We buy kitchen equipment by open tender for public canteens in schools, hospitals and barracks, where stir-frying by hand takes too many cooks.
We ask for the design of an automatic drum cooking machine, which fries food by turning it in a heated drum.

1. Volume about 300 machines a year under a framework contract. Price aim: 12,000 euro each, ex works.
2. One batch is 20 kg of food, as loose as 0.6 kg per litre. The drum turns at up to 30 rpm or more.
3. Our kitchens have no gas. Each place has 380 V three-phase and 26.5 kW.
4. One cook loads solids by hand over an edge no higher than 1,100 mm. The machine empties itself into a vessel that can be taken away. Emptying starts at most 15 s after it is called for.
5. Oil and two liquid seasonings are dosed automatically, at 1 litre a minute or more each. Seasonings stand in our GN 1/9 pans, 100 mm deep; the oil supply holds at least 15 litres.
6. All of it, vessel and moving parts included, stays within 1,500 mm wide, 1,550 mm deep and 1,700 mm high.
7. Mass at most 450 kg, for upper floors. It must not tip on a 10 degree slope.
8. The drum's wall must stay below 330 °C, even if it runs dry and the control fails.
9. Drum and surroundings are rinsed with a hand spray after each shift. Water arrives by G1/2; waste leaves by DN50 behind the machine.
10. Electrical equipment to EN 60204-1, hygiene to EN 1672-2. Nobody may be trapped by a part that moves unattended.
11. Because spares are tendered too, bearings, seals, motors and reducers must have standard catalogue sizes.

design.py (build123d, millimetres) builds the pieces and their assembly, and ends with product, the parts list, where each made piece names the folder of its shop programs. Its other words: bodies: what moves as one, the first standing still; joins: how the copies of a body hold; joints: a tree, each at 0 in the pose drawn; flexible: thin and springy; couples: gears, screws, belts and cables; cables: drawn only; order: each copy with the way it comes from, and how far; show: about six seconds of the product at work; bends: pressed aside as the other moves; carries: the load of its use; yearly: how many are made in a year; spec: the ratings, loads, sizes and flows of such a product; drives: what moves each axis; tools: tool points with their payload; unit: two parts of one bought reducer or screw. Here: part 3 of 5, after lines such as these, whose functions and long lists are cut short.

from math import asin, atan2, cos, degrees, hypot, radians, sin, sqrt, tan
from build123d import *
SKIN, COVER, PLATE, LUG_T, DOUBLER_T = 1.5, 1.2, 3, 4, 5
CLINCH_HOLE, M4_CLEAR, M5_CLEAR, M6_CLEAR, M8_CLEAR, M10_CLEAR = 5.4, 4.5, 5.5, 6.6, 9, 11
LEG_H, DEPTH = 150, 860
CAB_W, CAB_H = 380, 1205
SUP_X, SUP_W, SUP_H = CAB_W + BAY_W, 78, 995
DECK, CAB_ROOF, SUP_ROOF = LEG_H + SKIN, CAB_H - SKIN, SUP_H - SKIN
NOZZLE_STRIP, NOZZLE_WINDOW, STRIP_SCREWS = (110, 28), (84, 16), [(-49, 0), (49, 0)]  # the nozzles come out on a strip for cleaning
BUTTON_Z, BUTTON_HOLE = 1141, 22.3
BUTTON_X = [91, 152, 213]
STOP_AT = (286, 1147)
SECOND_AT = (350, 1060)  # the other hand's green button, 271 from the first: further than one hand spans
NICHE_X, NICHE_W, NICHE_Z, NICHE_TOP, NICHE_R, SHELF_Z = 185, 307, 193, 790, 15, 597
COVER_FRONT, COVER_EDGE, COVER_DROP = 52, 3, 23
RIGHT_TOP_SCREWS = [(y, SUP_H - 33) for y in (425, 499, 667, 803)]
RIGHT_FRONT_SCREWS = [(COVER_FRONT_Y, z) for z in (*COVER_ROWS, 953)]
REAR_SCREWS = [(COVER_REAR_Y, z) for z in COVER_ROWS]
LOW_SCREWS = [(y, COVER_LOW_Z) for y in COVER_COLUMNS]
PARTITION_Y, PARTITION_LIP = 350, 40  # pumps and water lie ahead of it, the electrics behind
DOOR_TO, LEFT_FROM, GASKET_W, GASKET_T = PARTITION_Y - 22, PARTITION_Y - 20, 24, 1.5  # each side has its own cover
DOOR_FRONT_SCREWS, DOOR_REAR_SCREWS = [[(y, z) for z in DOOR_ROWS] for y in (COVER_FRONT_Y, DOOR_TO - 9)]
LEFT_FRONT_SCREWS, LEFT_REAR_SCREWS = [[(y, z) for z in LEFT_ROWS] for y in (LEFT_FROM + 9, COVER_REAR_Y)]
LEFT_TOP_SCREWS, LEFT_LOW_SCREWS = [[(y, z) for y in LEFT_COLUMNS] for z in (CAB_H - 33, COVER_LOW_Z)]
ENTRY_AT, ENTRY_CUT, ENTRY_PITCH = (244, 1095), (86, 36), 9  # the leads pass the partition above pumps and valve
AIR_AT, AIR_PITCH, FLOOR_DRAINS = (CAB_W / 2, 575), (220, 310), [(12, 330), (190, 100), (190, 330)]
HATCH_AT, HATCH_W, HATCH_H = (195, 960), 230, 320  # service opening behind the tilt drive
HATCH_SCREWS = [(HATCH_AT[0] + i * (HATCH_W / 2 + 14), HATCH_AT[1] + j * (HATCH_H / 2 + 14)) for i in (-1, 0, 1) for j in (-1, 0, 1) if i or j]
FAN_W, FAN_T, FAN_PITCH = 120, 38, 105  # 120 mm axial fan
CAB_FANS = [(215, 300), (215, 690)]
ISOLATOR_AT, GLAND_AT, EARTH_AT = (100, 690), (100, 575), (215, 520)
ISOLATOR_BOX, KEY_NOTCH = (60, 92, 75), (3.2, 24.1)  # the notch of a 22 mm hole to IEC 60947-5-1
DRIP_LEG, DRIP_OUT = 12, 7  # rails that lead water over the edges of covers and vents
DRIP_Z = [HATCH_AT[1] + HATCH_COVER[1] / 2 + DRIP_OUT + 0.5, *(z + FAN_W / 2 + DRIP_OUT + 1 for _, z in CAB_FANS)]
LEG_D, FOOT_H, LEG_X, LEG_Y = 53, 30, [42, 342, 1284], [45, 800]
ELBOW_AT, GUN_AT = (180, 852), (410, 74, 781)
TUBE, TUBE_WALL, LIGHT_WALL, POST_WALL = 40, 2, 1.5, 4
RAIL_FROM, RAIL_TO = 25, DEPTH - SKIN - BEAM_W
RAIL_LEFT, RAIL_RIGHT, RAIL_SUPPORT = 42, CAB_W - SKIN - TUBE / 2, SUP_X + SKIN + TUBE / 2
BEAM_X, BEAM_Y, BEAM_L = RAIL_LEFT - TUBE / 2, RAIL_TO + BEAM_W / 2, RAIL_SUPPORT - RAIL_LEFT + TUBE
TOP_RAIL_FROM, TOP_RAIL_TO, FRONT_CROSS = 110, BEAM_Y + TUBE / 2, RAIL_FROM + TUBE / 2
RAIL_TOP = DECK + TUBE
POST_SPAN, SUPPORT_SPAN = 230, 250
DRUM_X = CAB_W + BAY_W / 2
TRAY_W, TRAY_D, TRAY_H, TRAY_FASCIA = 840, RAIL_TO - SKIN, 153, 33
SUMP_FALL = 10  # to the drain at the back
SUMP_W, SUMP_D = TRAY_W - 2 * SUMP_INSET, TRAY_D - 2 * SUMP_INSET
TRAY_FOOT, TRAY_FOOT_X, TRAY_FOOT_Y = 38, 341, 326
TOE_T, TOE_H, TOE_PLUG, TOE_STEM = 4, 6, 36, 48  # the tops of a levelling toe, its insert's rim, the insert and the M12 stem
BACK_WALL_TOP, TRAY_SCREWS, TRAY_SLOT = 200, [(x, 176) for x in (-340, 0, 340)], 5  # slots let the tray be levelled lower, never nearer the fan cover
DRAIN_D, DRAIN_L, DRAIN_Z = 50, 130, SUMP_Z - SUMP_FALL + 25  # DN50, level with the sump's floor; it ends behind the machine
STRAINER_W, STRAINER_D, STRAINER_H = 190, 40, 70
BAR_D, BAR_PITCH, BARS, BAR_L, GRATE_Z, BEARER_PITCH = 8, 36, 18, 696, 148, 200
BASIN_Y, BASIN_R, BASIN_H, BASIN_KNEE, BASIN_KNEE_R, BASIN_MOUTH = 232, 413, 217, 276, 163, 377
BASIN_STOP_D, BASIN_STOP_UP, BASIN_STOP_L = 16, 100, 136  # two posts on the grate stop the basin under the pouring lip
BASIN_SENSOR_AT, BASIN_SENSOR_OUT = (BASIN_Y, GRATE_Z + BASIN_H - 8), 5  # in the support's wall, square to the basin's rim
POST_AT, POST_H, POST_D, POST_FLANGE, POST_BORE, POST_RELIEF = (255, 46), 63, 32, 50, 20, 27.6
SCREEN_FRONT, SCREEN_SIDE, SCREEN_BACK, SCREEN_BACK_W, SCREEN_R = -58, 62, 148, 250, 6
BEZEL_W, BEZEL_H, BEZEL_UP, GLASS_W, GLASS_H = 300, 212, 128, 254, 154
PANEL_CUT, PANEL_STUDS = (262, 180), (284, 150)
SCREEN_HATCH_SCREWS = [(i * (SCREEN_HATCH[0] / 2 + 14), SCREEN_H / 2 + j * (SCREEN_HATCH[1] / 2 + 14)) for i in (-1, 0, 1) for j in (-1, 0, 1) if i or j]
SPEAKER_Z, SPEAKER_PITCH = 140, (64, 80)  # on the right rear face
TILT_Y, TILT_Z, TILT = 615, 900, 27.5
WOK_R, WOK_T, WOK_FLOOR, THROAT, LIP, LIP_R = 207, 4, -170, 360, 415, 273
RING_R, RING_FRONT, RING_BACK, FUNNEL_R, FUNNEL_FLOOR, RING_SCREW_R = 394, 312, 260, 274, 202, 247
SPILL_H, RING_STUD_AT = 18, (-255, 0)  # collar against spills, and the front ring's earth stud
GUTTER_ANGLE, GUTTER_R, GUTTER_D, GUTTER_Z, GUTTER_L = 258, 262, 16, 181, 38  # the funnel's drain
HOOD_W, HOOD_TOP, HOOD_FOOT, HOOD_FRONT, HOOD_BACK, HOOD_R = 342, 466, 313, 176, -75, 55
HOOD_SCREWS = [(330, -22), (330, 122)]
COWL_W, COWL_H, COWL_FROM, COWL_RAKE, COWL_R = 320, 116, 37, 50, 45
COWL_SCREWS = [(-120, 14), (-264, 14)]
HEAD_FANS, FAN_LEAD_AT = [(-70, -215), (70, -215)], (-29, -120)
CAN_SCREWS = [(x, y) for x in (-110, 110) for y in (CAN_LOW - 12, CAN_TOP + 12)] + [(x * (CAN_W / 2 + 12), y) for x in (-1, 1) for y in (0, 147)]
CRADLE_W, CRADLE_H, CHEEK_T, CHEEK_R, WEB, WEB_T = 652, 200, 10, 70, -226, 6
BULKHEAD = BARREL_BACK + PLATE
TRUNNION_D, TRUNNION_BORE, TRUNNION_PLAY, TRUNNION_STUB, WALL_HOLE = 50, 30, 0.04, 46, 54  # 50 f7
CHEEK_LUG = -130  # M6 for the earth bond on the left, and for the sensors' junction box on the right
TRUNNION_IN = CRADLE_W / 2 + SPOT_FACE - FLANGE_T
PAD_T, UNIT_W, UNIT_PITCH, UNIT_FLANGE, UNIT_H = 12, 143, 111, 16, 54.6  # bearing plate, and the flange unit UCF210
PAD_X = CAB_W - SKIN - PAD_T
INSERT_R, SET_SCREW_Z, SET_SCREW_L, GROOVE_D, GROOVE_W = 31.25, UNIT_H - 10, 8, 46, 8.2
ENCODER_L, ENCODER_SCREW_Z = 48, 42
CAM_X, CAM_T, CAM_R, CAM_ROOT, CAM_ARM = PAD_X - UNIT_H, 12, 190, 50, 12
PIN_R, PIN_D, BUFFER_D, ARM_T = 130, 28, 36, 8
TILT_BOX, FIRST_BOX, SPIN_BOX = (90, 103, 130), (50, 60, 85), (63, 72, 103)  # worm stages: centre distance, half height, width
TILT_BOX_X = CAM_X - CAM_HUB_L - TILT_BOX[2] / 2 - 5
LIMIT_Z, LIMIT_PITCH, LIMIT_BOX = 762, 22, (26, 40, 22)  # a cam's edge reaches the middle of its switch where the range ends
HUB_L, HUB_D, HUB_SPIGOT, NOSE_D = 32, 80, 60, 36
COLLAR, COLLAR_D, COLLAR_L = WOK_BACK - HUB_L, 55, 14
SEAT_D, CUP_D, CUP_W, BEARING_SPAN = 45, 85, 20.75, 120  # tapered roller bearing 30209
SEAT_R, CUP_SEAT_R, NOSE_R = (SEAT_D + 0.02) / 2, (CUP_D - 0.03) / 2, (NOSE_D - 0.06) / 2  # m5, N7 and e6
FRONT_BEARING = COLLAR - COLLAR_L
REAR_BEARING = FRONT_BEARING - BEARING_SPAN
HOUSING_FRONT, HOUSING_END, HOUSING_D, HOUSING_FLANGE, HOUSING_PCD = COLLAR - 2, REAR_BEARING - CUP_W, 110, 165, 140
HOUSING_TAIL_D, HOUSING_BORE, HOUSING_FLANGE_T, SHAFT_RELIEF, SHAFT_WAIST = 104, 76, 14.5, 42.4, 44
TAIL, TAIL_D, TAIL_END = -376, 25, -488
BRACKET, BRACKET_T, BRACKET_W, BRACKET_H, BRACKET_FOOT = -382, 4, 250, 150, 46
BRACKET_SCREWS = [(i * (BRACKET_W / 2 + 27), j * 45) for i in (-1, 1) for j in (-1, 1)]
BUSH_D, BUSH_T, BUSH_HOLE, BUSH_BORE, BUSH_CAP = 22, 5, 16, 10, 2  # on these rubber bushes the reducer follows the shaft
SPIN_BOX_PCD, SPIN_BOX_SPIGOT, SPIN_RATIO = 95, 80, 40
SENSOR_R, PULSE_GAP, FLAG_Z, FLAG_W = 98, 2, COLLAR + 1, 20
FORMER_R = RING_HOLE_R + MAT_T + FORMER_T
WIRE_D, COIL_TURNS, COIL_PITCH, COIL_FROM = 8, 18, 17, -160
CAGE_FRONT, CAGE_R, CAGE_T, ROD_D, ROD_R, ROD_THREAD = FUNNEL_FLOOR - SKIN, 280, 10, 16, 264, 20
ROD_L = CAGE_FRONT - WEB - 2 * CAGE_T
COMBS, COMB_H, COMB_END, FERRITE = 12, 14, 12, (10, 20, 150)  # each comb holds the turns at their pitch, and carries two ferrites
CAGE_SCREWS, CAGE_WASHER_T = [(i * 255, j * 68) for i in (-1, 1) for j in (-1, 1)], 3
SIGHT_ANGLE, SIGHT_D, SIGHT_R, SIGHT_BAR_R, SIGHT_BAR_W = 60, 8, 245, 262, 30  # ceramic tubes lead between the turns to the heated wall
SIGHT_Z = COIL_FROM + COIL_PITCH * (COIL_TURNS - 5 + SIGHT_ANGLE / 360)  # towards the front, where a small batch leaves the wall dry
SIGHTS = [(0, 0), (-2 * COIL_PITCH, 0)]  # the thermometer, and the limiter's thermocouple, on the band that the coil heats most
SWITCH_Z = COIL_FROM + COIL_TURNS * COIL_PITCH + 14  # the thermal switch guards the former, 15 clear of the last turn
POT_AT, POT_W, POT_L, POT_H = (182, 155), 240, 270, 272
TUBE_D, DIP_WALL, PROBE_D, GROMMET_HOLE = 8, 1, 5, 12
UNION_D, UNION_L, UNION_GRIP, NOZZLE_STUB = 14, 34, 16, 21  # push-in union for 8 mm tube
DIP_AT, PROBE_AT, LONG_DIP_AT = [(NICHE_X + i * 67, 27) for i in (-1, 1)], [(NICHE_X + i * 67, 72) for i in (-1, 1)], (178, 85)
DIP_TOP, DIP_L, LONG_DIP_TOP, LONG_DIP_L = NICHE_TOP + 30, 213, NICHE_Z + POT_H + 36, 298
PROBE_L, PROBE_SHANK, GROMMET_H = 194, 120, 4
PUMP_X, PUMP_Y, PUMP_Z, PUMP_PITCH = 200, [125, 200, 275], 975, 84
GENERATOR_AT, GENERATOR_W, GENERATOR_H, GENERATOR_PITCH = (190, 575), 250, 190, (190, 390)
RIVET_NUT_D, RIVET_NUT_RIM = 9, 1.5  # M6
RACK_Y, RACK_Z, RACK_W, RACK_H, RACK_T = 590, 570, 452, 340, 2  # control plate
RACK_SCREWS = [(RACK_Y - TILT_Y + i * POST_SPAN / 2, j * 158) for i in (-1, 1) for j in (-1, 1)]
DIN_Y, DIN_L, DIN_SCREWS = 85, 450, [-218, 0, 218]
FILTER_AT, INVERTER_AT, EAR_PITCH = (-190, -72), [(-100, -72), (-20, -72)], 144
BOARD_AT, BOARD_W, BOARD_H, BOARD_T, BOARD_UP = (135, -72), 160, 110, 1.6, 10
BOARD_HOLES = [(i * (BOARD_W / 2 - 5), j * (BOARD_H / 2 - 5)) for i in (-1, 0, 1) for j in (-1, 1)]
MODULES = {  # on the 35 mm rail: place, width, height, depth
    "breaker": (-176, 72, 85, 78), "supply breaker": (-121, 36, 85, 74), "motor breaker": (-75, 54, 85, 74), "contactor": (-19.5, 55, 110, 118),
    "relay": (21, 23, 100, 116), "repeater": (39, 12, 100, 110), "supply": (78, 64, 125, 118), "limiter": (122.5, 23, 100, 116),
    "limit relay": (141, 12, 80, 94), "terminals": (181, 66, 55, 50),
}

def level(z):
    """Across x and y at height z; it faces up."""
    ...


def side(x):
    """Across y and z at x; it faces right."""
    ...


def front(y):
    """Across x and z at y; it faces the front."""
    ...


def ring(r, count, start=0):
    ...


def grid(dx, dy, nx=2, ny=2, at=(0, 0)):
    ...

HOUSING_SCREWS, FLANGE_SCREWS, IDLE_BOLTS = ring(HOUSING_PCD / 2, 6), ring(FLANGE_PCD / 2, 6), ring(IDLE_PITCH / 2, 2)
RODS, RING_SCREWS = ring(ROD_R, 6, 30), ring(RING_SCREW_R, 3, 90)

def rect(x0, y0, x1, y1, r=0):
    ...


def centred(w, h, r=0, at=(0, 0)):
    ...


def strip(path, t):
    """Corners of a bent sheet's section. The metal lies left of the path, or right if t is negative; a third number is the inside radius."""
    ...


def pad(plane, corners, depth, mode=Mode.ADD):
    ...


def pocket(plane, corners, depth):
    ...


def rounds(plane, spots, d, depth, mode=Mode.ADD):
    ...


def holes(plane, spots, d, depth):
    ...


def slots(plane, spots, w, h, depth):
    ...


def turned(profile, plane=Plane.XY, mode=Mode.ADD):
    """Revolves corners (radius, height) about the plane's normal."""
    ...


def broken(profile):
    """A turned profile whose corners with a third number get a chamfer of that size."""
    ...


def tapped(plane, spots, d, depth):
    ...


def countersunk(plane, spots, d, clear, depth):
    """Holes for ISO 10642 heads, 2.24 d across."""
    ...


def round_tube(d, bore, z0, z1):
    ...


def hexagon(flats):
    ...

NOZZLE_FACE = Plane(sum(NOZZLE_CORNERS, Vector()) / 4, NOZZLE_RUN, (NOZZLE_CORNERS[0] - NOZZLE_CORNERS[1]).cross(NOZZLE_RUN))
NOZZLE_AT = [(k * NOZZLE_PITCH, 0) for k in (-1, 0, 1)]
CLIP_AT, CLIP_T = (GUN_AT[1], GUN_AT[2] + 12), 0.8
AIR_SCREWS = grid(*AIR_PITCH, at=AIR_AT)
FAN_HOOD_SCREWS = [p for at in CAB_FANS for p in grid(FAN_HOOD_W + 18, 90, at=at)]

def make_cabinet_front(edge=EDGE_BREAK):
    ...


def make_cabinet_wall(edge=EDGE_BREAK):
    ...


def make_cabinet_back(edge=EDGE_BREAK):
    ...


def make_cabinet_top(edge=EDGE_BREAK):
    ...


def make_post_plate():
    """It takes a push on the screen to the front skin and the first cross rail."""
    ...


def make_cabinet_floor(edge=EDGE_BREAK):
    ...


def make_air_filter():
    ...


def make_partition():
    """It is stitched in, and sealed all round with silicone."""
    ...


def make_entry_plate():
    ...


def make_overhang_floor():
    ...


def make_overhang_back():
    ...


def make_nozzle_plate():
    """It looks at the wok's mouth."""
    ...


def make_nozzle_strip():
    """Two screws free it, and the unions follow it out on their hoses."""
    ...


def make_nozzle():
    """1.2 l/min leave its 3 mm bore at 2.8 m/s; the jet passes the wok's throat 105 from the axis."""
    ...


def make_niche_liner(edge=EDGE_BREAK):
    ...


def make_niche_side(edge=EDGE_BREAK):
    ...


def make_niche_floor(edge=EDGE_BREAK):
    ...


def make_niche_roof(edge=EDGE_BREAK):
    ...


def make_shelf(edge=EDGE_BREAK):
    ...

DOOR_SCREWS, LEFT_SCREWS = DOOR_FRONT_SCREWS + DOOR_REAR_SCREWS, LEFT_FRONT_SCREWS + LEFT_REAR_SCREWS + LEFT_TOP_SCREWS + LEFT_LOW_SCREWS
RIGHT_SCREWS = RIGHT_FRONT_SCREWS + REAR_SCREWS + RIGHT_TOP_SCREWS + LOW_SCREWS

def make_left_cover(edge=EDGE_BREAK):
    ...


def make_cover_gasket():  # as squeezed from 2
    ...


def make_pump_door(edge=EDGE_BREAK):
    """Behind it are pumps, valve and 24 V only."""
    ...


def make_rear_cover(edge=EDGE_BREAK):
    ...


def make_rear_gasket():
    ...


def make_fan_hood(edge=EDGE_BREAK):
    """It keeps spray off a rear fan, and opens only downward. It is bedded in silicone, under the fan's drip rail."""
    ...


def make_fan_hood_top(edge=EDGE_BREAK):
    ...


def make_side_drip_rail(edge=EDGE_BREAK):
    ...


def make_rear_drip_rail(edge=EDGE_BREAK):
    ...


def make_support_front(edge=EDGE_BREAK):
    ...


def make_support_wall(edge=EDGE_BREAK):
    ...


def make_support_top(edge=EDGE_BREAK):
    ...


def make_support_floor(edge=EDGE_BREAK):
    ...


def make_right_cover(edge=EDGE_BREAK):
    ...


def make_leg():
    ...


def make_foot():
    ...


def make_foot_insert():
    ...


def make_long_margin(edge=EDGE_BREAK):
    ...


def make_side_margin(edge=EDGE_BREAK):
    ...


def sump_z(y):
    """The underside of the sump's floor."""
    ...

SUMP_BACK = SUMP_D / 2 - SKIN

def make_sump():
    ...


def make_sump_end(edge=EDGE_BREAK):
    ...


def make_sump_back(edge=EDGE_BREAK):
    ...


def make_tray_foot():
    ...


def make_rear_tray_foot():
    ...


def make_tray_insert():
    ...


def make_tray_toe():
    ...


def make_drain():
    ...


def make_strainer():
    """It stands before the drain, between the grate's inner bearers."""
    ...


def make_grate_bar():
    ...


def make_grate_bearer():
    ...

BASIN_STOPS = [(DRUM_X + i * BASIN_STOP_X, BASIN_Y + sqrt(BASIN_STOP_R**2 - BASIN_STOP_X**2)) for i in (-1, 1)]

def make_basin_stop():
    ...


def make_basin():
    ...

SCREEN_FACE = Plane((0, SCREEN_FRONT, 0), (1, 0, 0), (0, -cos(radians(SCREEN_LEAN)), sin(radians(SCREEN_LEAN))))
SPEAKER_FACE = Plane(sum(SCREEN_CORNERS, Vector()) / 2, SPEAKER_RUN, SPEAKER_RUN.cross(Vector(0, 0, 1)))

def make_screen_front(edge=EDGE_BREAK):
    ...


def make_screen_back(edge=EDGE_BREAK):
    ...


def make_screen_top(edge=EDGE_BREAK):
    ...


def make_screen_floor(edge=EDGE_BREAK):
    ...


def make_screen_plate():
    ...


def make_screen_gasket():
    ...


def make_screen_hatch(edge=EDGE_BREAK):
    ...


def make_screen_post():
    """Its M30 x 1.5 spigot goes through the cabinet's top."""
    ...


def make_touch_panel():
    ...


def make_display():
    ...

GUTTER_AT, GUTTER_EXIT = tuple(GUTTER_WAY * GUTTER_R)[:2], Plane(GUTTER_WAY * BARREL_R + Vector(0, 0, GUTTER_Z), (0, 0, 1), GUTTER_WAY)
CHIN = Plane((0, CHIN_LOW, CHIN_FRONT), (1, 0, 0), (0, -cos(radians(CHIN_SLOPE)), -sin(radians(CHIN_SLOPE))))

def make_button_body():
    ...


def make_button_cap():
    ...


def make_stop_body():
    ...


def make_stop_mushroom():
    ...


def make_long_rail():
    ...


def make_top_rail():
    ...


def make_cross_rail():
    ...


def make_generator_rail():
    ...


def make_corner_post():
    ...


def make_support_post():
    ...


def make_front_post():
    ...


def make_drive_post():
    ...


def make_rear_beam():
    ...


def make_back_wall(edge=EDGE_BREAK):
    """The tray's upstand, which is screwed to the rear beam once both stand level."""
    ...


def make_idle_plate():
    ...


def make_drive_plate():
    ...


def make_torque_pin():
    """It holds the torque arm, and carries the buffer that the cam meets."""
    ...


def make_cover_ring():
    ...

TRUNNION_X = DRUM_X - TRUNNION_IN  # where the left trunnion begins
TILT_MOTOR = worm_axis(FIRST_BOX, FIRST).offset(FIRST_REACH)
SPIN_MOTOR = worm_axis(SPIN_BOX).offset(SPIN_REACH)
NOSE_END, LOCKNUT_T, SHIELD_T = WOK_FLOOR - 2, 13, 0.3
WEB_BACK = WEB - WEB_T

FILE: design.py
HOUSING = broken([
    (CUP_SEAT_R, HOUSING_END, 1), (HOUSING_TAIL_D / 2, HOUSING_END, 1), (HOUSING_TAIL_D / 2, WEB_BACK), (HOUSING_D / 2, WEB_BACK),
    (HOUSING_D / 2, HOUSING_FRONT, 1),
    (CUP_SEAT_R, HOUSING_FRONT, 1), (CUP_SEAT_R, FRONT_BEARING - CUP_W), (HOUSING_BORE / 2, FRONT_BEARING - CUP_W), (HOUSING_BORE / 2, REAR_BEARING),
    (CUP_SEAT_R, REAR_BEARING),
])


def make_bearing_housing():
    with BuildPart() as part:
        turned(HOUSING)
    return part.part


def make_housing_flange():
    with BuildPart() as part:
        round_tube(HOUSING_FLANGE, HOUSING_TAIL_D + 0.4, WEB_BACK - HOUSING_FLANGE_T, WEB_BACK)
        holes(level(WEB_BACK), HOUSING_SCREWS, 10, -HOUSING_FLANGE_T)
    return part.part


def make_drive_bracket():
    half, foot, sole = BRACKET_W / 2, BRACKET_W / 2 + BRACKET_FOOT, WEB_BACK - BUSH_T - BRACKET_T
    with BuildPart() as part:
        pad(front(BRACKET_H / 2), strip([(-foot, sole), (-half, sole, 5), (-half, BRACKET, 5), (half, BRACKET, 5), (half, sole, 5), (foot, sole)], BRACKET_T), BRACKET_H)
        holes(level(BRACKET), [(0, 0)], SPIN_BOX_SPIGOT + 0.4, BRACKET_T)
        holes(level(BRACKET), ring(SPIN_BOX_PCD / 2, 4, 45), M8_CLEAR, BRACKET_T)
        holes(level(sole), BRACKET_SCREWS, BUSH_HOLE, BRACKET_T)
    return part.part


def flanged_bush(d, bore, length, rim):
    with BuildPart() as part:
        turned([(bore / 2, -rim), (BUSH_D / 2, -rim), (BUSH_D / 2, 0), (d / 2, 0), (d / 2, length), (bore / 2, length)])
    return part.part


BRUSH_H, BRUSH_LEAF, BRUSH_W = 7, 0.8, 14
BRUSH_PRELOAD = 2  # the free leaf is bent this much further than it sits


def make_earth_brush():
    """Its nose presses on the middle of the shaft's end, and so earths the wok."""
    reach, nose = SPIN_BOX_PCD / 2, BRACKET - SPIN_BOX[2] - TAIL_END - 0.3
    with BuildPart() as part:
        pad(front(BRUSH_W / 2), strip([(-6, 6), (-2, nose), (2, nose), (7, BRUSH_H), (reach + BRUSH_W / 2, BRUSH_H)], BRUSH_LEAF), BRUSH_W)
        holes(level(BRUSH_H), [(reach, 0)], M8_CLEAR, BRUSH_LEAF)
    return part.part


def make_pulse_flag():
    """It stands off the hub, away from the wok's heat."""
    with BuildPart() as part:
        pad(level(0), [(-FLAG_W / 2, 0), (FLAG_W / 2, 0), (FLAG_W / 2, SENSOR_R + 10, 4), (-FLAG_W / 2, SENSOR_R + 10, 4)], PLATE)
        holes(level(0), [(0, 0)], HUB_D, PLATE)
    return part.part


def make_bearing_cone():
    """Cone and rollers; the large end is at z = 0."""
    with BuildPart() as part:
        turned(broken([(SEAT_D / 2, 0, 1), (30, 0), (30, -2), (38.5, -2), (35, 2 - CUP_W), (27, 2 - CUP_W), (27, -CUP_W + 1.5), (SEAT_D / 2, -CUP_W + 1.5, 1)]))
    return part.part


def make_bearing_cup():
    with BuildPart() as part:
        turned(broken([(38.53, -2), (CUP_D / 2, -2, 0.5), (CUP_D / 2, -CUP_W, 1), (35.03, -CUP_W), (35.03, 2 - CUP_W)]))
    return part.part


def make_shaft_seal():
    with BuildPart() as part:
        turned([(CUP_D / 2, 0), (CUP_D / 2, -10), (40.5, -10), (40.5, -2), (31, -2), (30, -8), (COLLAR_D / 2, -7), (COLLAR_D / 2, -6), (29, 0)])
    return part.part


def make_grease_shield():
    with BuildPart() as part:
        turned(
            [
                (SEAT_D / 2 + 0.05, 0), (31, 0), (40, -1.2), (40, -1.95), (40 + SHIELD_T, -1.95), (40 + SHIELD_T, -0.9), (31, SHIELD_T),
                (SEAT_D / 2 + 0.05, SHIELD_T),
            ]
        )
    return part.part


def make_locknut():
    with BuildPart() as part:
        turned([(SEAT_D / 2, 0), (28, 0), (32.5, 3), (32.5, LOCKNUT_T), (SEAT_D / 2, LOCKNUT_T)])
        for k in range(4):
            pocket(level(0).rotated((0, 0, 90 * k)), rect(30, -3, 34, 3), LOCKNUT_T)
    return part.part


def barrel_sensor(d, length):
    with BuildPart() as part:
        turned(broken([(0, 0), (d / 2, 0, 1), (d / 2, 8 - length), (d / 2 - 2, 8 - length), (d / 2 - 2, -length), (0, -length)]))
    return part.part


THERMOCOUPLE_STEM, THERMOCOUPLE_L = SIGHT_R - WOK_R - WOK_T, 72


def make_thermocouple():  # its sprung stem is drawn pushed in by 3 of its 6
    """A dry wall heats by 4 K a second: with 3 s of lag the limiter trips at about 292 C, and oil lights by itself at 360."""
    stem, end = THERMOCOUPLE_STEM, THERMOCOUPLE_L
    with BuildPart() as part:
        turned([(0, 0), (2.75, 0, 2), (2.75, -stem), (6, -stem), (6, 8 - end), (4, 8 - end), (4, -end), (0, -end)])
    return part.part


def make_junction_box():
    with BuildPart() as part:
        pad(level(0), centred(70, 50, 6), 24)
        holes(level(0), [(0, 0)], M6_CLEAR, 24)
        holes(level(3), [(0, 0)], 13, 21)
    return part.part


# ================================================================ induction coil
def cage_ring(bar_angle):
    round_tube(2 * CAGE_R, 2 * FORMER_R + 0.2, 0, CAGE_T)
    pocket(level(0).rotated((0, 0, bar_angle)), rect(SIGHT_BAR_R - CAGE_T / 2, -SIGHT_BAR_W / 2 - 0.1, CAGE_R + 1, SIGHT_BAR_W / 2 + 0.1), CAGE_T)
    countersunk(level(CAGE_T), RODS, 8, M8_CLEAR, CAGE_T)


def make_rear_coil_ring():
    with BuildPart() as part:
        cage_ring(-SIGHT_ANGLE)
        holes(level(0), CAGE_SCREWS, M6_CLEAR, CAGE_T)
    return part.part


def make_front_coil_ring():
    with BuildPart() as part:
        cage_ring(SIGHT_ANGLE)
        holes(level(0), [*CAGE_SCREWS, RING_STUD_AT], 18, CAGE_T)  # for the driver, and for the earth stud
        holes(level(0), RING_SCREWS, 5, CAGE_T)
        slots(level(0).rotated((0, 0, GUTTER_ANGLE)), [(GUTTER_R + 20, 0)], 40 + GUTTER_D + 8, GUTTER_D + 8, CAGE_T)  # for the funnel's drain
    return part.part


def make_sensor_bar():
    """It carries the thermometer and the thermocouple; x runs along the wok."""
    with BuildPart() as part:
        pad(level(-CAGE_T / 2), rect(WEB - SIGHT_Z, -SIGHT_BAR_W / 2, CAGE_FRONT - SIGHT_Z, SIGHT_BAR_W / 2), CAGE_T)
        holes(level(-CAGE_T / 2), SIGHTS, 12.5, CAGE_T)
    return part.part


SIGHT = Plane((0, 0, SIGHT_Z), (0, 0, 1), Vector(1, 0).rotate(Axis.Z, SIGHT_ANGLE))


def sighted_tube(r, wall, start):
    with BuildPart() as part:
        round_tube(2 * r, 2 * (r - wall), start, CAGE_FRONT)
        holes(SIGHT, SIGHTS, SIGHT_D + 0.1, FORMER_R + 1)
    return part.part


def make_tie_rod():
    with BuildPart() as part:
        rounds(level(0), [(0, 0)], ROD_D, ROD_L)
        tapped(level(ROD_L), [(0, 0)], 8, ROD_THREAD)
        tapped(-level(0), [(0, 0)], 8, ROD_THREAD)
    return part.part


COIL_R = FORMER_R + WIRE_D / 2


def make_coil_cable():
    """26 m of Litz cable, wound by hand on the former: with the wok in place, about 72 microhenry and 4.8 ohm at 20 kHz, so 23.5 kW take 70 A and 720 V."""
    turn = Edge.make_helix(COIL_PITCH, COIL_PITCH, COIL_R)
    path = Wire([turn.moved(Pos(0, 0, k * COIL_PITCH)) for k in range(COIL_TURNS)])
    with BuildPart() as part:
        sweep(Plane(turn @ 0, z_dir=turn % 0) * Face(Wire.make_circle(WIRE_D / 2)), path, is_frenet=True, clean=False)
    return part.part


COMB_SPAN = (COIL_TURNS - 1) * COIL_PITCH


def make_coil_comb():
    """It is set over the turns and bonded to the former with silicone; x runs along the wok."""
    with BuildPart() as part:
        pad(level(-CAGE_T / 2), [(-COMB_END, 0), (COMB_SPAN + COMB_END, 0), (COMB_SPAN + COMB_END, COMB_H, 2), (-COMB_END, COMB_H, 2)], CAGE_T)
        slots(level(-CAGE_T / 2), grid(COIL_PITCH, 0, COIL_TURNS, 1, (COMB_SPAN / 2, 0)), WIRE_D + 0.6, 2 * WIRE_D + 0.6, CAGE_T)
    return part.part


def sleeve(d, bore, length):
    with BuildPart() as part:
        round_tube(d, bore, 0, length)
    return part.part


def block(w, d, h, r=0):
    with BuildPart() as part:
        pad(level(0), centred(w, d, r), h)
    return part.part


# ================================================================ dosing and electrics
def dip_tube(length):
    """Its lower end is cut at 45 degrees, so that it can't seat on a floor."""
    with BuildPart() as part:
        round_tube(TUBE_D, TUBE_D - 2 * DIP_WALL, -TUBE_D, length)
        split(bisect_by=Plane((0, 0, 0), z_dir=(-1, 0, 1)))
    return part.part


def make_dip_tube():
    """It is pushed up through its grommet, as the level probe is, to free the pan."""
    return dip_tube(DIP_L)


def make_long_dip_tube():
    """It stays in the pot's lid; its union is released just above it."""
    return dip_tube(LONG_DIP_L)


def make_depth_collar():
    """It stops a dip tube on its grommet, at the working depth."""
    return sleeve(UNION_D, TUBE_D + 0.2, PLATE)


def make_union():
    with BuildPart() as part:
        round_tube(UNION_D, TUBE_D - 2 * DIP_WALL, 0, UNION_L)
        holes(level(0), [(0, 0)], TUBE_D, UNION_GRIP)
        holes(level(UNION_L), [(0, 0)], TUBE_D, -UNION_GRIP)
    return part.part


def grommet(d, hole, sheet):
    """Its lip snaps behind the sheet."""
    bore, shank = d / 2 - 0.15, hole / 2 + 0.1
    with BuildPart() as part:
        turned([
            (bore, -sheet - 4), (shank - 0.7, -sheet - 4), (shank + 1, -sheet - 1), (shank + 1, -sheet), (shank, -sheet), (shank, 0), (hole / 2 + 3, 0),
            (hole / 2 + 3, GROMMET_H, 1.5), (bore, GROMMET_H),
        ])
    return part.part


PROBE_HEAD = DIP_TOP - NICHE_TOP - SKIN - GROMMET_H


def make_level_probe():
    """Its head stops on the grommet, which grips its shank over all of the 73 that free the pan."""
    shank = -PROBE_HEAD - PROBE_SHANK
    with BuildPart() as part:
        turned([
            (0, -PROBE_L), (PROBE_D / 2, -PROBE_L), (PROBE_D / 2, shank - 2), (TUBE_D / 2, shank), (TUBE_D / 2, -PROBE_HEAD), (UNION_D / 2, -PROBE_HEAD),
            (UNION_D / 2, 0, 2), (0, 0),
        ])
    return part.part


PUMP_SCREWS = [p for y in PUMP_Y for p in grid(0, PUMP_PITCH, 1, 2, (y, PUMP_Z))]


def make_pump_bracket():
    foot = NICHE_TOP + SKIN
    with BuildPart() as part:
        pad(front(PUMP_Y[-1] + 40), strip([(PUMP_X, PUMP_Z + 55), (PUMP_X, foot, RACK_T), (PUMP_X + 40, foot)], RACK_T), PUMP_Y[-1] - PUMP_Y[0] + 75)
        holes(side(PUMP_X), [(y, PUMP_Z) for y in PUMP_Y], 43, RACK_T)
        holes(side(PUMP_X), PUMP_SCREWS, CLINCH_HOLE, RACK_T)
        holes(side(PUMP_X), [ELBOW_AT], 21.3, RACK_T)  # G1/2 bulkhead of the water valve, in line with the wall elbow
    return part.part


PUMP_PORT, PUMP_PORT_Y, PUMP_PORT_Z, PUMP_MOTOR_L = 20, -50, 20, 95


def make_pump():
    with BuildPart() as part:
        pad(level(0), centred(26, PUMP_PITCH + 16, 10), 4)
        turned([(0, -PUMP_MOTOR_L), (21, -PUMP_MOTOR_L, 3), (21, 0), (33, 0), (33, 36, 5), (0, 36)])
        rounds(front(PUMP_PORT_Y), grid(2 * PUMP_PORT, 0, 2, 1, (0, PUMP_PORT_Z)), UNION_D, -30)  # push-in ports
        turned(
            [(0, -PUMP_MOTOR_L), (4.03, -PUMP_MOTOR_L), (4.03, -80.05), (15, -80.05), (15, -34.95), (4.03, -34.95), (4.03, 7), (27, 7), (27, 32), (0, 32)],
            mode=Mode.SUBTRACT,
        )
        holes(level(0), grid(0, PUMP_PITCH, 1, 2), M4_CLEAR, 4)
    return part.part


def make_pump_rotor():
    with BuildPart() as part:
        turned([(0, -89), (4, -89), (4, -80), (14.5, -80), (14.5, -35), (4, -35), (4, 8), (22, 8), (22, 11), (0, 11)])
        rounds(level(11), ring(15, 3), 15, 18)  # rollers
    return part.part


def make_control_plate():
    with BuildPart() as part:
        pad(level(0), centred(RACK_W, RACK_H, 5), -RACK_T)
        holes(level(0), RACK_SCREWS, M6_CLEAR, -RACK_T)
        holes(level(0), RAIL_SCREWS + EAR_SCREWS, CLINCH_HOLE, -RACK_T)
        holes(level(0), STANDOFFS, 4.2, -RACK_T)
    return part.part


EAR_SCREWS = [p for at in (FILTER_AT, *INVERTER_AT) for p in grid(0, EAR_PITCH, 1, 2, at)]
RAIL_SCREWS = [(x, DIN_Y) for x in DIN_SCREWS]
STANDOFFS = [(BOARD_AT[0] + x, BOARD_AT[1] + y) for x, y in BOARD_HOLES]
DIN_SECTION = [
    (-17.5, 6.5), (-13.5, 6.5), (-13.5, 0), (13.5, 0), (13.5, 6.5), (17.5, 6.5), (17.5, 7.5), (12.5, 7.5), (12.5, 1), (-12.5, 1), (-12.5, 7.5), (-17.5, 7.5),
]


def make_din_rail():
    """EN 60715 TS 35 x 7.5."""
    with BuildPart() as part:
        pad(side(-DIN_L / 2), DIN_SECTION, DIN_L)
        holes(level(0), [(x, 0) for x in DIN_SCREWS], M4_CLEAR, 1)
    return part.part


def rail_module(name, knob=False):
    _, w, h, d = MODULES[name]
    with BuildPart() as part:
        pad(side(-w / 2), [(-h / 2, 4), (h / 2, 4), (h / 2, d - 18), (h / 4, d - 18), (h / 4, d, 2), (-h / 4, d, 2), (-h / 4, d - 18), (-h / 2, d - 18)], w)
        pocket(side(-w / 2), [(-18, 4), (18, 4), (17, 6.5), (17.5, 6.5), (17.5, 7.5), (-17.5, 7.5), (-17.5, 6.5), (-17, 6.5)], w)
        for y in (-20.5, 16, 19, -17.5):  # frees the two catches
            pocket(side(-w / 2), rect(y, 7.5 if abs(y + 0.75) < 18 else 4, y + 1.5, 22), w)
        if knob:
            pad(level(d), centred(w - 12, 6, 2, (0, 14)), 9)
    return part.part


def eared_box(w, h, d):
    with BuildPart() as part:
        pad(level(0), centred(w - 20, EAR_PITCH + 14, 4), 2)
        pad(level(0), centred(w, h, 4), d)
        holes(level(0), grid(0, EAR_PITCH, 1, 2), M4_CLEAR, 2)
        slots(side(w / 2), grid(9, 0, 11, 1, (0, d / 4)), 4, d / 3, -3)
    return part.part


def make_generator():
    w, length = GENERATOR_W, GENERATOR_PITCH[1]
    with BuildPart() as part:
        pad(level(0), centred(w, length + 26, 5), 2)
        pad(level(0), centred(w, length - 26, 5), GENERATOR_H)
        holes(level(0), grid(*GENERATOR_PITCH), M6_CLEAR, 2)
        slots(side(-w / 2), grid(16, 0, 19, 1, (0, 70)), 8, 100, 6)
    return part.part


def make_controller_board():
    with BuildPart() as part:
        pad(level(0), centred(BOARD_W, BOARD_H), BOARD_T)
        holes(level(0), BOARD_HOLES, 3.2, BOARD_T)
    return part.part


def make_fan():
    with BuildPart() as part:
        pad(level(0), centred(FAN_W, FAN_W, 6), FAN_T)
        holes(level(0), [(0, 0)], FAN_W - 4, FAN_T)
        holes(level(0), grid(FAN_PITCH, FAN_PITCH), 4.3, FAN_T)
        rounds(level(3), [(0, 0)], 48, FAN_T - 3)
        for k in range(2):  # struts
            pad(level(FAN_T).rotated((0, 0, 90 * k)), centred(FAN_W - 2, 5), -3)
        for k in range(7):  # blades
            pad(
                Plane(Vector(20, 0, 18).rotate(Axis.Z, k * 360 / 7), Vector(0, 1, 0.8).rotate(Axis.Z, k * 360 / 7), Vector(1, 0).rotate(Axis.Z, k * 360 / 7)),
                centred(32, 1.5), 35,
            )
    return part.part


def make_speaker_gasket():
    """It seals the speaker's frame round the slots."""
    with BuildPart() as part:
        pad(level(0), centred(SPEAKER_PITCH[0] + 12, SPEAKER_PITCH[1] + 12, 6), GASKET_T)
        holes(level(0), [(0, 0)], 60, GASKET_T)
        holes(level(0), grid(*SPEAKER_PITCH), M4_CLEAR, GASKET_T)
    return part.part


def make_speaker():
    with BuildPart() as part:
        pad(level(0), centred(SPEAKER_PITCH[0] + 12, SPEAKER_PITCH[1] + 12, 6), 5)
        holes(level(0), [(0, 0)], 60, 5)
        turned([(29, 0), (33, 0), (33, 4), (18, 16), (18, 28), (0, 28), (0, 10), (8, 10)])
        holes(level(0), grid(*SPEAKER_PITCH), 4, 5)
    return part.part

def make_isolator():
    with BuildPart() as part:
        pad(level(-SKIN), centred(*ISOLATOR_BOX[:2], 4), -ISOLATOR_BOX[2])
        rounds(level(-SKIN), [(0, 0)], 22, SKIN + 10)
        pad(level(-SKIN), rect(0.1 - KEY_NOTCH[0] / 2, 0.3 + BUTTON_HOLE / 2 - KEY_NOTCH[1], KEY_NOTCH[0] / 2 - 0.1, 0), SKIN - 0.2)  # keeps it from turning
    return part.part


def make_isolator_handle():
    with BuildPart() as part:
        pad(level(0), centred(65, 65, 6), 8)
        turned([(0, 8), (28, 8), (26, 18, 3), (0, 18)])
        pad(level(18), centred(12, 50, 5), 16)
        holes(level(0), [(0, 0)], 22, 12)
    return part.part


def make_gland():
    with BuildPart() as part:
        turned([(10, -14), (20, -14), (20, 0), (23, 8), (23, 34, 8), (10, 34)])
        pad(level(0), hexagon(48), 8)
        holes(level(0), [(0, 0)], 20, 8)
    return part.part


def make_water_valve():
    with BuildPart() as part:
        turned([(0, -24), (10.5, -24), (10.5, 0), (15, 0), (15, 84), (7, 84), (7, 98), (0, 98)])
        pad(level(2), hexagon(32), 26)  # backflow preventer
        pad(front(12), centred(34, 36, 5, (0, 58)), -46)  # solenoid
    return part.part


# ================================================================ standard parts
def cap_screw(d, length):
    head = {4: 7, 5: 8.5, 6: 10, 8: 13, 10: 16}[d]
    with BuildPart() as part:
        turned([(0, -length), (d / 2, -length), (d / 2, 0), (head / 2, 0), (head / 2, d), (0, d)])
        pocket(level(d), hexagon({4: 3, 5: 4, 6: 5, 8: 6, 10: 8}[d]), -d / 2)
    return part.part


def button_screw(d, length):
    head, high = {3: (5.6, 2.4), 4: (7.6, 2.2), 5: (9.5, 2.75), 5.5: (10.4, 4.5), 6: (10.5, 3.3)}[d]
    with BuildPart() as part:
        turned([(0, -length), (d / 2, -length), (d / 2, 0), (head / 2, 0), (head / 2, 0.3 * high), (0.25 * head, high), (0, high)])
        pocket(level(high), hexagon(0.6 * d), -high / 2)
    return part.part


def sunk_screw(d, length):
    with BuildPart() as part:
        turned([(0, -length), (d / 2, -length), (d / 2, -0.62 * d), (1.12 * d, 0), (0, 0)])
        pocket(level(0), hexagon(0.6 * d), -0.4 * d)
    return part.part


def set_screw(d, length):
    with BuildPart() as part:
        turned(broken([(0, -length), (d / 2, -length, d / 10), (d / 2, 0), (0, 0)]))
        pocket(level(0), hexagon(d / 2), -0.39 * d)
    return part.part


def hex_bolt(d, length, flats, high):
    with BuildPart() as part:
        rounds(level(0), [(0, 0)], d, -length)
        pad(level(0), hexagon(flats), high)
    return part.part


def nut(d, flats, high):
    with BuildPart() as part:
        pad(level(0), hexagon(flats), high)
        holes(level(0), [(0, 0)], d, high)
    return part.part


def make_clinch_nut():
    with BuildPart() as part:
        turned([(2, -0.9), (CLINCH_HOLE / 2, -0.9), (CLINCH_HOLE / 2, 0), (3.95, 0), (3.95, 2), (2, 2)])
    return part.part


def make_rivet_nut():
    with BuildPart() as part:
        turned([(3, -12), (RIVET_NUT_D / 2, -12), (RIVET_NUT_D / 2, 0), (6.5, 0), (6.5, RIVET_NUT_RIM), (3, RIVET_NUT_RIM)])
    return part.part


def peg(d, length):
    with BuildPart() as part:
        rounds(level(0), [(0, 0)], d, length)
    return part.part


# ================================================================ places
RIGHT, LEFT, BACK, FORE, UP, DOWN = (1, 0, 0), (-1, 0, 0), (0, 1, 0), (0, -1, 0), (0, 0, 1), (0, 0, -1)


def on(point, axis, across=None):
    return (Plane(point, across, axis) if across else Plane(point, z_dir=axis)).location


def spread(base, spots, z=0, flip=False):
    """A place at each spot of a plane or location, z above it."""
    base = base.location if isinstance(base, Plane) else base
    return [base * Location((x, y, z), (180 * flip, 0, 0)) for x, y in spots]


def copies(shape, places):
    return [place * shape for place in places]


def spot(place, x=0, y=0, z=0):
    return tuple(round(v, 3) for v in (place * Pos(x, y, z)).position)


def way(place, x=0, y=0, z=1):
    return tuple(round(v, 6) for v in (place * Pos(x, y, z)).position - place.position)


HEAD = Location((DRUM_X, TILT_Y, TILT_Z), (90 - TILT, 0, 0))
SUPPORT, TRAY, SCREEN = Pos(SUP_X, 0, 0), Pos(DRUM_X, TRAY_D / 2, 0), Pos(*POST_AT, CAB_H + POST_H)
PANEL = SCREEN * SCREEN_FACE.location * Pos(0, BEZEL_UP)
UNDER = HEAD * CHIN.location
TRUNNIONS = [HEAD * on((i * TRUNNION_IN, 0, 0), (i, 0, 0), UP) for i in (-1, 1)]
PADS = [on((PAD_X, TILT_Y, TILT_Z), LEFT, FORE), on((SUP_X + SKIN + PAD_T, TILT_Y, TILT_Z), RIGHT, BACK)]
WALL_FACES = [on((CAB_W, TILT_Y, TILT_Z), RIGHT), on((SUP_X, TILT_Y, TILT_Z), LEFT)]
CAM = TRUNNIONS[0] * Pos(0, 0, TRUNNION_X - CAM_X)
TILT_DRIVE = on((TILT_BOX_X, TILT_Y, TILT_Z), RIGHT, DOWN)
TILT_MOTOR_AT = TILT_DRIVE * TILT_MOTOR.location
ARM = on((TILT_BOX_X + TILT_BOX[2] / 2, TILT_Y, TILT_Z), RIGHT, BACK)
ENCODER = on((TILT_BOX_X - TILT_BOX[2] / 2, TILT_Y, TILT_Z), LEFT, UP)
SET_SCREWS = [(PADS[0], GROOVE_D, SET_SCREW_Z), (PADS[1], TRUNNION_D - TRUNNION_PLAY, SET_SCREW_Z), (ENCODER, TRUNNION_D - TRUNNION_PLAY, ENCODER_SCREW_Z)]
SPIN_DRIVE = HEAD * Location((0, 0, BRACKET - SPIN_BOX[2] / 2), (0, 0, 180))
SPIN_MOTOR_AT = SPIN_DRIVE * SPIN_MOTOR.location
SPINDLE_BEARINGS = [HEAD * Pos(0, 0, FRONT_BEARING), HEAD * Location((0, 0, HOUSING_END), (180, 0, 0))]
CAGE_RINGS = [HEAD * Location((0, 0, WEB + CAGE_T), (180, 0, 0)), HEAD * Pos(0, 0, CAGE_FRONT - CAGE_T)]
RACK = on((RAIL_RIGHT - TUBE / 2 - RIVET_NUT_RIM - RACK_T, RACK_Y, RACK_Z), LEFT, FORE)
BOARD = RACK * Pos(*BOARD_AT, BOARD_UP)
LIMITS = [on((RAIL_RIGHT - TUBE / 2, TILT_Y + i * POST_SPAN / 2, LIMIT_Z), LEFT, FORE) for i in (-1, 1)]
PUMPS = [on((PUMP_X, y, PUMP_Z), LEFT, FORE) for y in PUMP_Y]
BUTTONS = [on((x, 0, BUTTON_Z), FORE, UP) for x in BUTTON_X]
STOP = on((STOP_AT[0], 0, STOP_AT[1]), FORE)
SECOND_BUTTON = on((SECOND_AT[0], 0, SECOND_AT[1]), FORE, UP)
FANS = [on((x, DEPTH - SKIN, z), FORE, RIGHT) for x, z in CAB_FANS] + spread(UNDER, HEAD_FANS)
STRIP = NOZZLE_FACE.location * Pos(0, 0, SKIN)
NOZZLES = spread(STRIP, NOZZLE_AT, SKIN)
UNIONS = [  # on the dip tubes, then on the nozzles; each points away from what it is pushed on
    Pos(*LONG_DIP_AT, LONG_DIP_TOP - UNION_GRIP), *spread(level(DIP_TOP - UNION_GRIP), DIP_AT),
    *spread(STRIP, NOZZLE_AT, SKIN + UNION_GRIP - NOZZLE_STUB, True),
]
ISOLATOR, RING_STUD = on((ISOLATOR_AT[0], DEPTH, ISOLATOR_AT[1]), BACK, RIGHT), HEAD * Location((*RING_STUD_AT, FUNNEL_FLOOR), (180, 0, 0))
ELBOW, CLIP = on((CAB_W, *ELBOW_AT), RIGHT, BACK), Pos(CAB_W, *CLIP_AT)
GLAND, EARTH = on((GLAND_AT[0], DEPTH, GLAND_AT[1]), BACK), on((EARTH_AT[0], DEPTH, EARTH_AT[1]), FORE)
VALVE, SPEAKER = on((PUMP_X + RACK_T, *ELBOW_AT), RIGHT, DOWN), SCREEN * SPEAKER_FACE.location * Location((0, 0, -SKIN - GASKET_T), (180, 0, 0))
BASIN_SENSOR = on((SUP_X - BASIN_SENSOR_OUT, *BASIN_SENSOR_AT), LEFT)
TRAY_FEET = [TRAY * Pos(x, y) for y, x in grid(2 * TRAY_FOOT_Y, 2 * TRAY_FOOT_X)]
STRAINER_Y = SUMP_BACK - STRAINER_D - 2
GUTTER = HEAD * Location((*GUTTER_AT, FUNNEL_FLOOR - SKIN), (0, 0, GUTTER_ANGLE))
BRUSH = HEAD * Location((0, 0, BRACKET - SPIN_BOX[2]), (180, 0, -135))
BRUSH_SCREW = BRUSH * Pos(SPIN_BOX_PCD / 2, 0, BRUSH_H + BRUSH_LEAF)
COMB_ANGLES = [(k + 0.5) * 360 / COMBS for k in range(COMBS)]  # from where the coil begins
COMB_PLACES = [HEAD * Location((0, 0, COIL_FROM + COIL_PITCH * a / 360), (0, 0, 180 + a)) for a in COMB_ANGLES]
LUGS = [HEAD * on((i * CRADLE_W / 2, 0, CHEEK_LUG), (-i, 0, 0), UP) for i in (-1, 1)]
SIGHT_BAR, THERMOMETER = HEAD * SIGHT.offset(SIGHT_BAR_R).location, HEAD * SIGHT.location * Location((0, 0, SIGHT_R), (180, 0, 0))
THERMOCOUPLE = HEAD * SIGHT.location * Location((*SIGHTS[1], WOK_R + WOK_T + 0.02), (180, 0, 0))
PULSE_SENSOR, SWITCH_AT = HEAD * Pos(-SENSOR_R, 0, FLAG_Z - PULSE_GAP), HEAD * on((FORMER_R, 0, SWITCH_Z), RIGHT, BACK)
SENSOR_L, THERMOMETER_L, EYE_SENSOR_L = 70, 38, 50
RAIL_Z, TOP_Z, ROOF_TOP, LID_TOP = DECK + TUBE / 2, CAB_ROOF - TUBE / 2, NICHE_TOP + SKIN, NICHE_Z + POT_H + 9
GENERATOR = Pos(*GENERATOR_AT, RAIL_TOP + RIVET_NUT_RIM)
GROMMETS = [  # the sheet, and the place
    *(("Niche roof-1", Pos(*at, ROOF_TOP)) for at in (*DIP_AT, *PROBE_AT, LONG_DIP_AT)),
    ("Pot lid-1", Pos(*LONG_DIP_AT, LID_TOP)),
    ("Chin-1", UNDER * Pos(*FAN_LEAD_AT)),
    ("Shelf-1", Pos(*LONG_DIP_AT, SHELF_Z)),
]

CLINCHED = [  # the sheet, and the nuts that are pressed into it from one side
    ("Cabinet front-1", spread(side(0), DOOR_FRONT_SCREWS, SKIN)),
    ("Partition-1", spread(side(0), DOOR_REAR_SCREWS + LEFT_FRONT_SCREWS, COVER)),
    ("Nozzle plate-1", spread(NOZZLE_FACE, STRIP_SCREWS, 0, True)),
    ("Cabinet back-1", spread(side(0), LEFT_REAR_SCREWS, SKIN)),
    ("Cabinet back-1", spread(front(DEPTH), HATCH_SCREWS + FAN_HOOD_SCREWS, SKIN)),
    ("Cabinet top-1", spread(side(0), LEFT_TOP_SCREWS, SKIN)),
    ("Cabinet floor-1", spread(side(0), LEFT_LOW_SCREWS, SKIN)),
    ("Cabinet floor-1", spread(level(DECK), AIR_SCREWS)),
    ("Cabinet wall-1", spread(side(CAB_W), grid(36, 0, 2, 1, CLIP_AT), -SKIN, True)),
    ("Support front-1", spread(side(SUP_X + SUP_W), RIGHT_FRONT_SCREWS, -SKIN, True)),
    ("Support wall-1", spread(side(SUP_X + SUP_W), REAR_SCREWS, -SKIN, True)),
    ("Support top-1", spread(side(SUP_X + SUP_W), RIGHT_TOP_SCREWS, -SKIN, True)),
    ("Support floor-1", spread(side(SUP_X + SUP_W), LOW_SCREWS, -SKIN, True)),
    ("Screen back-1", spread(SCREEN * front(SCREEN_BACK).location, SCREEN_HATCH_SCREWS, SKIN)),
    ("Control plate-1", spread(RACK, RAIL_SCREWS + EAR_SCREWS, -RACK_T, True)),
    ("Pump bracket-1", spread(side(PUMP_X), PUMP_SCREWS, RACK_T)),
    ("Bulkhead-1", spread(HEAD, CAN_SCREWS, BULKHEAD)),
    ("Chin-1", [p for fan in FANS[2:] for p in spread(fan, grid(FAN_PITCH, FAN_PITCH), -SKIN, True)]),
]
SCREWED = {  # what the M4 x 6 button screws hold, and where
    "pump door": spread(side(0), DOOR_SCREWS, -COVER, True),
    "air filter": spread(level(LEG_H), AIR_SCREWS, -COVER, True),
    "nozzle strip": spread(STRIP, STRIP_SCREWS, SKIN),
    "right cover": spread(side(SUP_X + SUP_W), RIGHT_SCREWS, COVER),
    "fan hoods": spread(front(DEPTH), FAN_HOOD_SCREWS, -COVER, True),
    "gun clip": spread(side(CAB_W), grid(36, 0, 2, 1, CLIP_AT), CLIP_T),
    "hood, left": spread(HEAD * side(-HOOD_W / 2).location, HOOD_SCREWS, 0, True),
    "hood, right": spread(HEAD * side(HOOD_W / 2).location, HOOD_SCREWS),
    "cowl, left": spread(UNDER * side(-COWL_W / 2).location, COWL_SCREWS, 0, True),
    "cowl, right": spread(UNDER * side(COWL_W / 2).location, COWL_SCREWS),
    "rail": spread(RACK, RAIL_SCREWS, 1),
    "ears": spread(RACK, EAR_SCREWS, 2),
}
SEALED = {  # what the M4 x 8 button screws press on a gasket, and where
    "speaker": spread(SPEAKER, grid(*SPEAKER_PITCH), -SKIN - GASKET_T, True),
    "rear cover": spread(front(DEPTH), HATCH_SCREWS, -GASKET_T - COVER, True),
    "screen hatch": spread(SCREEN * front(SCREEN_BACK).location, SCREEN_HATCH_SCREWS, -GASKET_T - COVER, True),
}

if __name__ == "__main__":
    button_cap, m8_sunk = make_button_cap(), sunk_screw(8, 25)
    assembly = Compound(children=[
        Location() * make_cabinet_floor(),  # Cabinet floor-1
        Location() * make_cabinet_front(),  # Cabinet front-1
        Location() * make_cabinet_wall(),  # Cabinet wall-1
        Location() * make_cabinet_back(),  # Cabinet back-1
        Location() * make_cabinet_top(),  # Cabinet top-1
        Location() * make_post_plate(),  # Post plate-1
        Location() * make_partition(),  # Partition-1
        on((ENTRY_AT[0], PARTITION_Y, ENTRY_AT[1]), FORE, RIGHT) * make_entry_plate(),  # Entry plate-1
        Location((*AIR_AT, LEG_H), (180, 0, 0)) * make_air_filter(),  # Air filter-1
        Location((0, (COVER_FRONT + DEPTH - COVER_EDGE) / 2, CAB_H - COVER_DROP + DRIP_OUT + 0.5), (0, 0, 90)) * make_side_drip_rail(),  # Side drip rail-1
        *copies(make_rear_drip_rail(), [Pos(HATCH_AT[0], DEPTH, z) for z in DRIP_Z]),  # Rear drip rail
        Location() * make_overhang_floor(),  # Overhang floor-1
        Location() * make_overhang_back(),  # Overhang back-1
        Location() * make_nozzle_plate(),  # Nozzle plate-1
        STRIP * make_nozzle_strip(),  # Nozzle strip-1
        *copies(make_nozzle(), NOZZLES),  # Nozzle
        Location() * make_niche_liner(),  # Niche liner-1
        Location() * make_niche_side(),  # Niche side-1
        Location() * make_niche_floor(),  # Niche floor-1
        Location() * make_niche_roof(),  # Niche roof-1
        Location() * make_shelf(),  # Shelf-1
        Location() * make_left_cover(),  # Left cover-1
        Location() * make_cover_gasket(),  # Cover gasket-1
        *copies(button_screw(4, 8), spread(side(0), LEFT_SCREWS, -GASKET_T - COVER, True)),  # Left cover screw
        Location() * make_pump_door(),  # Pump door-1
        Location() * make_rear_cover(),  # Rear cover-1
        Location() * make_rear_gasket(),  # Rear gasket-1
        *copies(make_fan_hood(), [Pos(x, DEPTH, z) for x, z in CAB_FANS]),  # Fan hood
        *copies(make_fan_hood_top(), [Pos(x, DEPTH, z) for x, z in CAB_FANS]),  # Fan hood top
        SUPPORT * make_support_front(),  # Support front-1
        SUPPORT * make_support_wall(),  # Support wall-1
        SUPPORT * make_support_top(),  # Support top-1
        SUPPORT * make_support_floor(),  # Support floor-1
        SUPPORT * make_right_cover(),  # Right cover-1
        *copies(make_leg(), [Pos(x, y) for x in LEG_X for y in LEG_Y]),  # Leg
        *copies(make_foot(), [Pos(x, y) for x in LEG_X for y in LEG_Y]),  # Foot
        *copies(make_foot_insert(), [Pos(x, y) for x in LEG_X for y in LEG_Y]),  # Foot insert
        *copies(make_long_rail(), [on((x, RAIL_FROM, RAIL_Z), BACK, RIGHT) for x in (RAIL_LEFT, RAIL_RIGHT, RAIL_SUPPORT)]),  # Long rail
        *copies(make_top_rail(), [on((x, TOP_RAIL_FROM, TOP_Z), BACK, RIGHT) for x in (RAIL_LEFT, RAIL_RIGHT)]),  # Top rail
        *copies(make_cross_rail(), [on((RAIL_LEFT + TUBE / 2, y, z), RIGHT, BACK) for y, z in ((FRONT_CROSS, RAIL_Z), (TOP_RAIL_FROM + TUBE / 2, TOP_Z), (BEAM_Y, TOP_Z))]),  # Cross rail
        *copies(make_generator_rail(), [on((RAIL_LEFT + TUBE / 2, GENERATOR_AT[1] + i * GENERATOR_PITCH[1] / 2, RAIL_Z), RIGHT, BACK) for i in (-1, 1)]),  # Generator rail
        Pos(RAIL_LEFT, BEAM_Y, RAIL_TOP) * make_corner_post(),  # Corner post-1
        *copies(make_drive_post(), [Pos(RAIL_RIGHT, TILT_Y + i * POST_SPAN / 2, RAIL_TOP) for i in (-1, 1)]),  # Drive post
        *copies(make_support_post(), [Pos(RAIL_SUPPORT, TILT_Y + i * SUPPORT_SPAN / 2, RAIL_TOP) for i in (-1, 1)]),  # Support post
        Pos(RAIL_SUPPORT, FRONT_CROSS, RAIL_TOP) * make_front_post(),  # Front post-1
        on((BEAM_X, BEAM_Y, RAIL_Z), RIGHT, BACK) * make_rear_beam(),  # Rear beam-1
        Pos(DRUM_X, 0, 0) * make_back_wall(),  # Back wall-1
        *copies(button_screw(5, 12), spread(Pos(DRUM_X) * front(TRAY_D).location, TRAY_SCREWS)),  # Tray screw
        PADS[0] * make_drive_plate(),  # Drive plate-1
        PADS[1] * make_idle_plate(),  # Idle plate-1
        PADS[0] * Pos(0, PIN_R) * make_torque_pin(),  # Torque pin-1
        *copies(make_cover_ring(), WALL_FACES),  # Cover ring
        *copies(make_long_margin(), [TRAY * Rot(0, 0, a) * Pos(0, -TRAY_D / 2) for a in (0, 180)]),  # Long margin
        *copies(make_side_margin(), [TRAY * Rot(0, 0, a) * Pos(0, -TRAY_W / 2) for a in (270, 90)]),  # Side margin
        TRAY * make_sump(),  # Sump-1
        *copies(make_sump_end(), [TRAY * Pos(x) for x in (-SUMP_W / 2, SUMP_W / 2 - SKIN)]),  # Sump end
        TRAY * make_sump_back(),  # Sump back-1
        *copies(make_tray_foot(), [place * Pos(0, 0, TOE_H) for place in TRAY_FEET[:2]]),  # Tray foot
        *copies(make_rear_tray_foot(), [place * Pos(0, 0, TOE_H) for place in TRAY_FEET[2:]]),  # Rear tray foot
        *copies(make_tray_insert(), TRAY_FEET),  # Tray insert
        *copies(make_tray_toe(), TRAY_FEET),  # Tray toe
        TRAY * on((0, SUMP_D / 2, DRAIN_Z), BACK) * make_drain(),  # Drain-1
        TRAY * Location((0, STRAINER_Y, sump_z(STRAINER_Y) + SKIN), (-degrees(atan2(SUMP_FALL, SUMP_D)), 0, 0)) * make_strainer(),  # Strainer-1
        *copies(make_grate_bearer(), spread(TRAY, grid(BEARER_PITCH, 0, 4, 1))),  # Grate bearer
        *copies(make_grate_bar(), [TRAY * on((0, y, GRATE_Z - BAR_D / 2), RIGHT) for _, y in grid(0, BAR_PITCH, 1, BARS)]),  # Grate bar
        *copies(make_basin_stop(), spread(level(GRATE_Z + BASIN_STOP_UP - BASIN_STOP_L), BASIN_STOPS)),  # Basin stop
        Pos(DRUM_X, BASIN_Y, GRATE_Z) * make_basin(),  # Basin-1
        BASIN_SENSOR * barrel_sensor(18, EYE_SENSOR_L),  # Basin sensor-1
        *copies(nut(18, 24, 4), [BASIN_SENSOR * Pos(0, 0, -BASIN_SENSOR_OUT + z) for z in (0, -SKIN - 4)]),  # Basin sensor nut
        SCREEN * make_screen_front(),  # Screen front-1
        SCREEN * make_screen_back(),  # Screen back-1
        SCREEN * make_screen_top(),  # Screen top-1
        SCREEN * make_screen_floor(),  # Screen floor-1
        SCREEN * make_screen_plate(),  # Screen plate-1
        SCREEN * make_screen_hatch(),  # Screen hatch-1
        SCREEN * make_screen_gasket(),  # Screen gasket-1
        Pos(*POST_AT, CAB_H) * make_screen_post(),  # Screen post-1
        Pos(*POST_AT, CAB_ROOF - DOUBLER_T - 10) * nut(30, 36, 10),  # Post nut-1
        PANEL * make_touch_panel(),  # Touch panel-1
        PANEL * make_display(),  # Display-1
        *copies(nut(4, 7, 3.2), spread(PANEL, grid(*PANEL_STUDS), -SKIN, True)),  # Panel nut
        SPEAKER * make_speaker(),  # Speaker-1
        SPEAKER * Pos(0, 0, -GASKET_T) * make_speaker_gasket(),  # Speaker gasket-1
        *copies(make_button_body(), [*BUTTONS, SECOND_BUTTON]),  # Button
        *copies(button_cap, [BUTTONS[0], SECOND_BUTTON]),  # Green cap
        BUTTONS[1] * button_cap,  # Red cap-1
        BUTTONS[2] * button_cap,  # Yellow cap-1
        STOP * make_stop_body(),  # Emergency stop-1
        STOP * make_stop_mushroom(),  # Stop mushroom-1
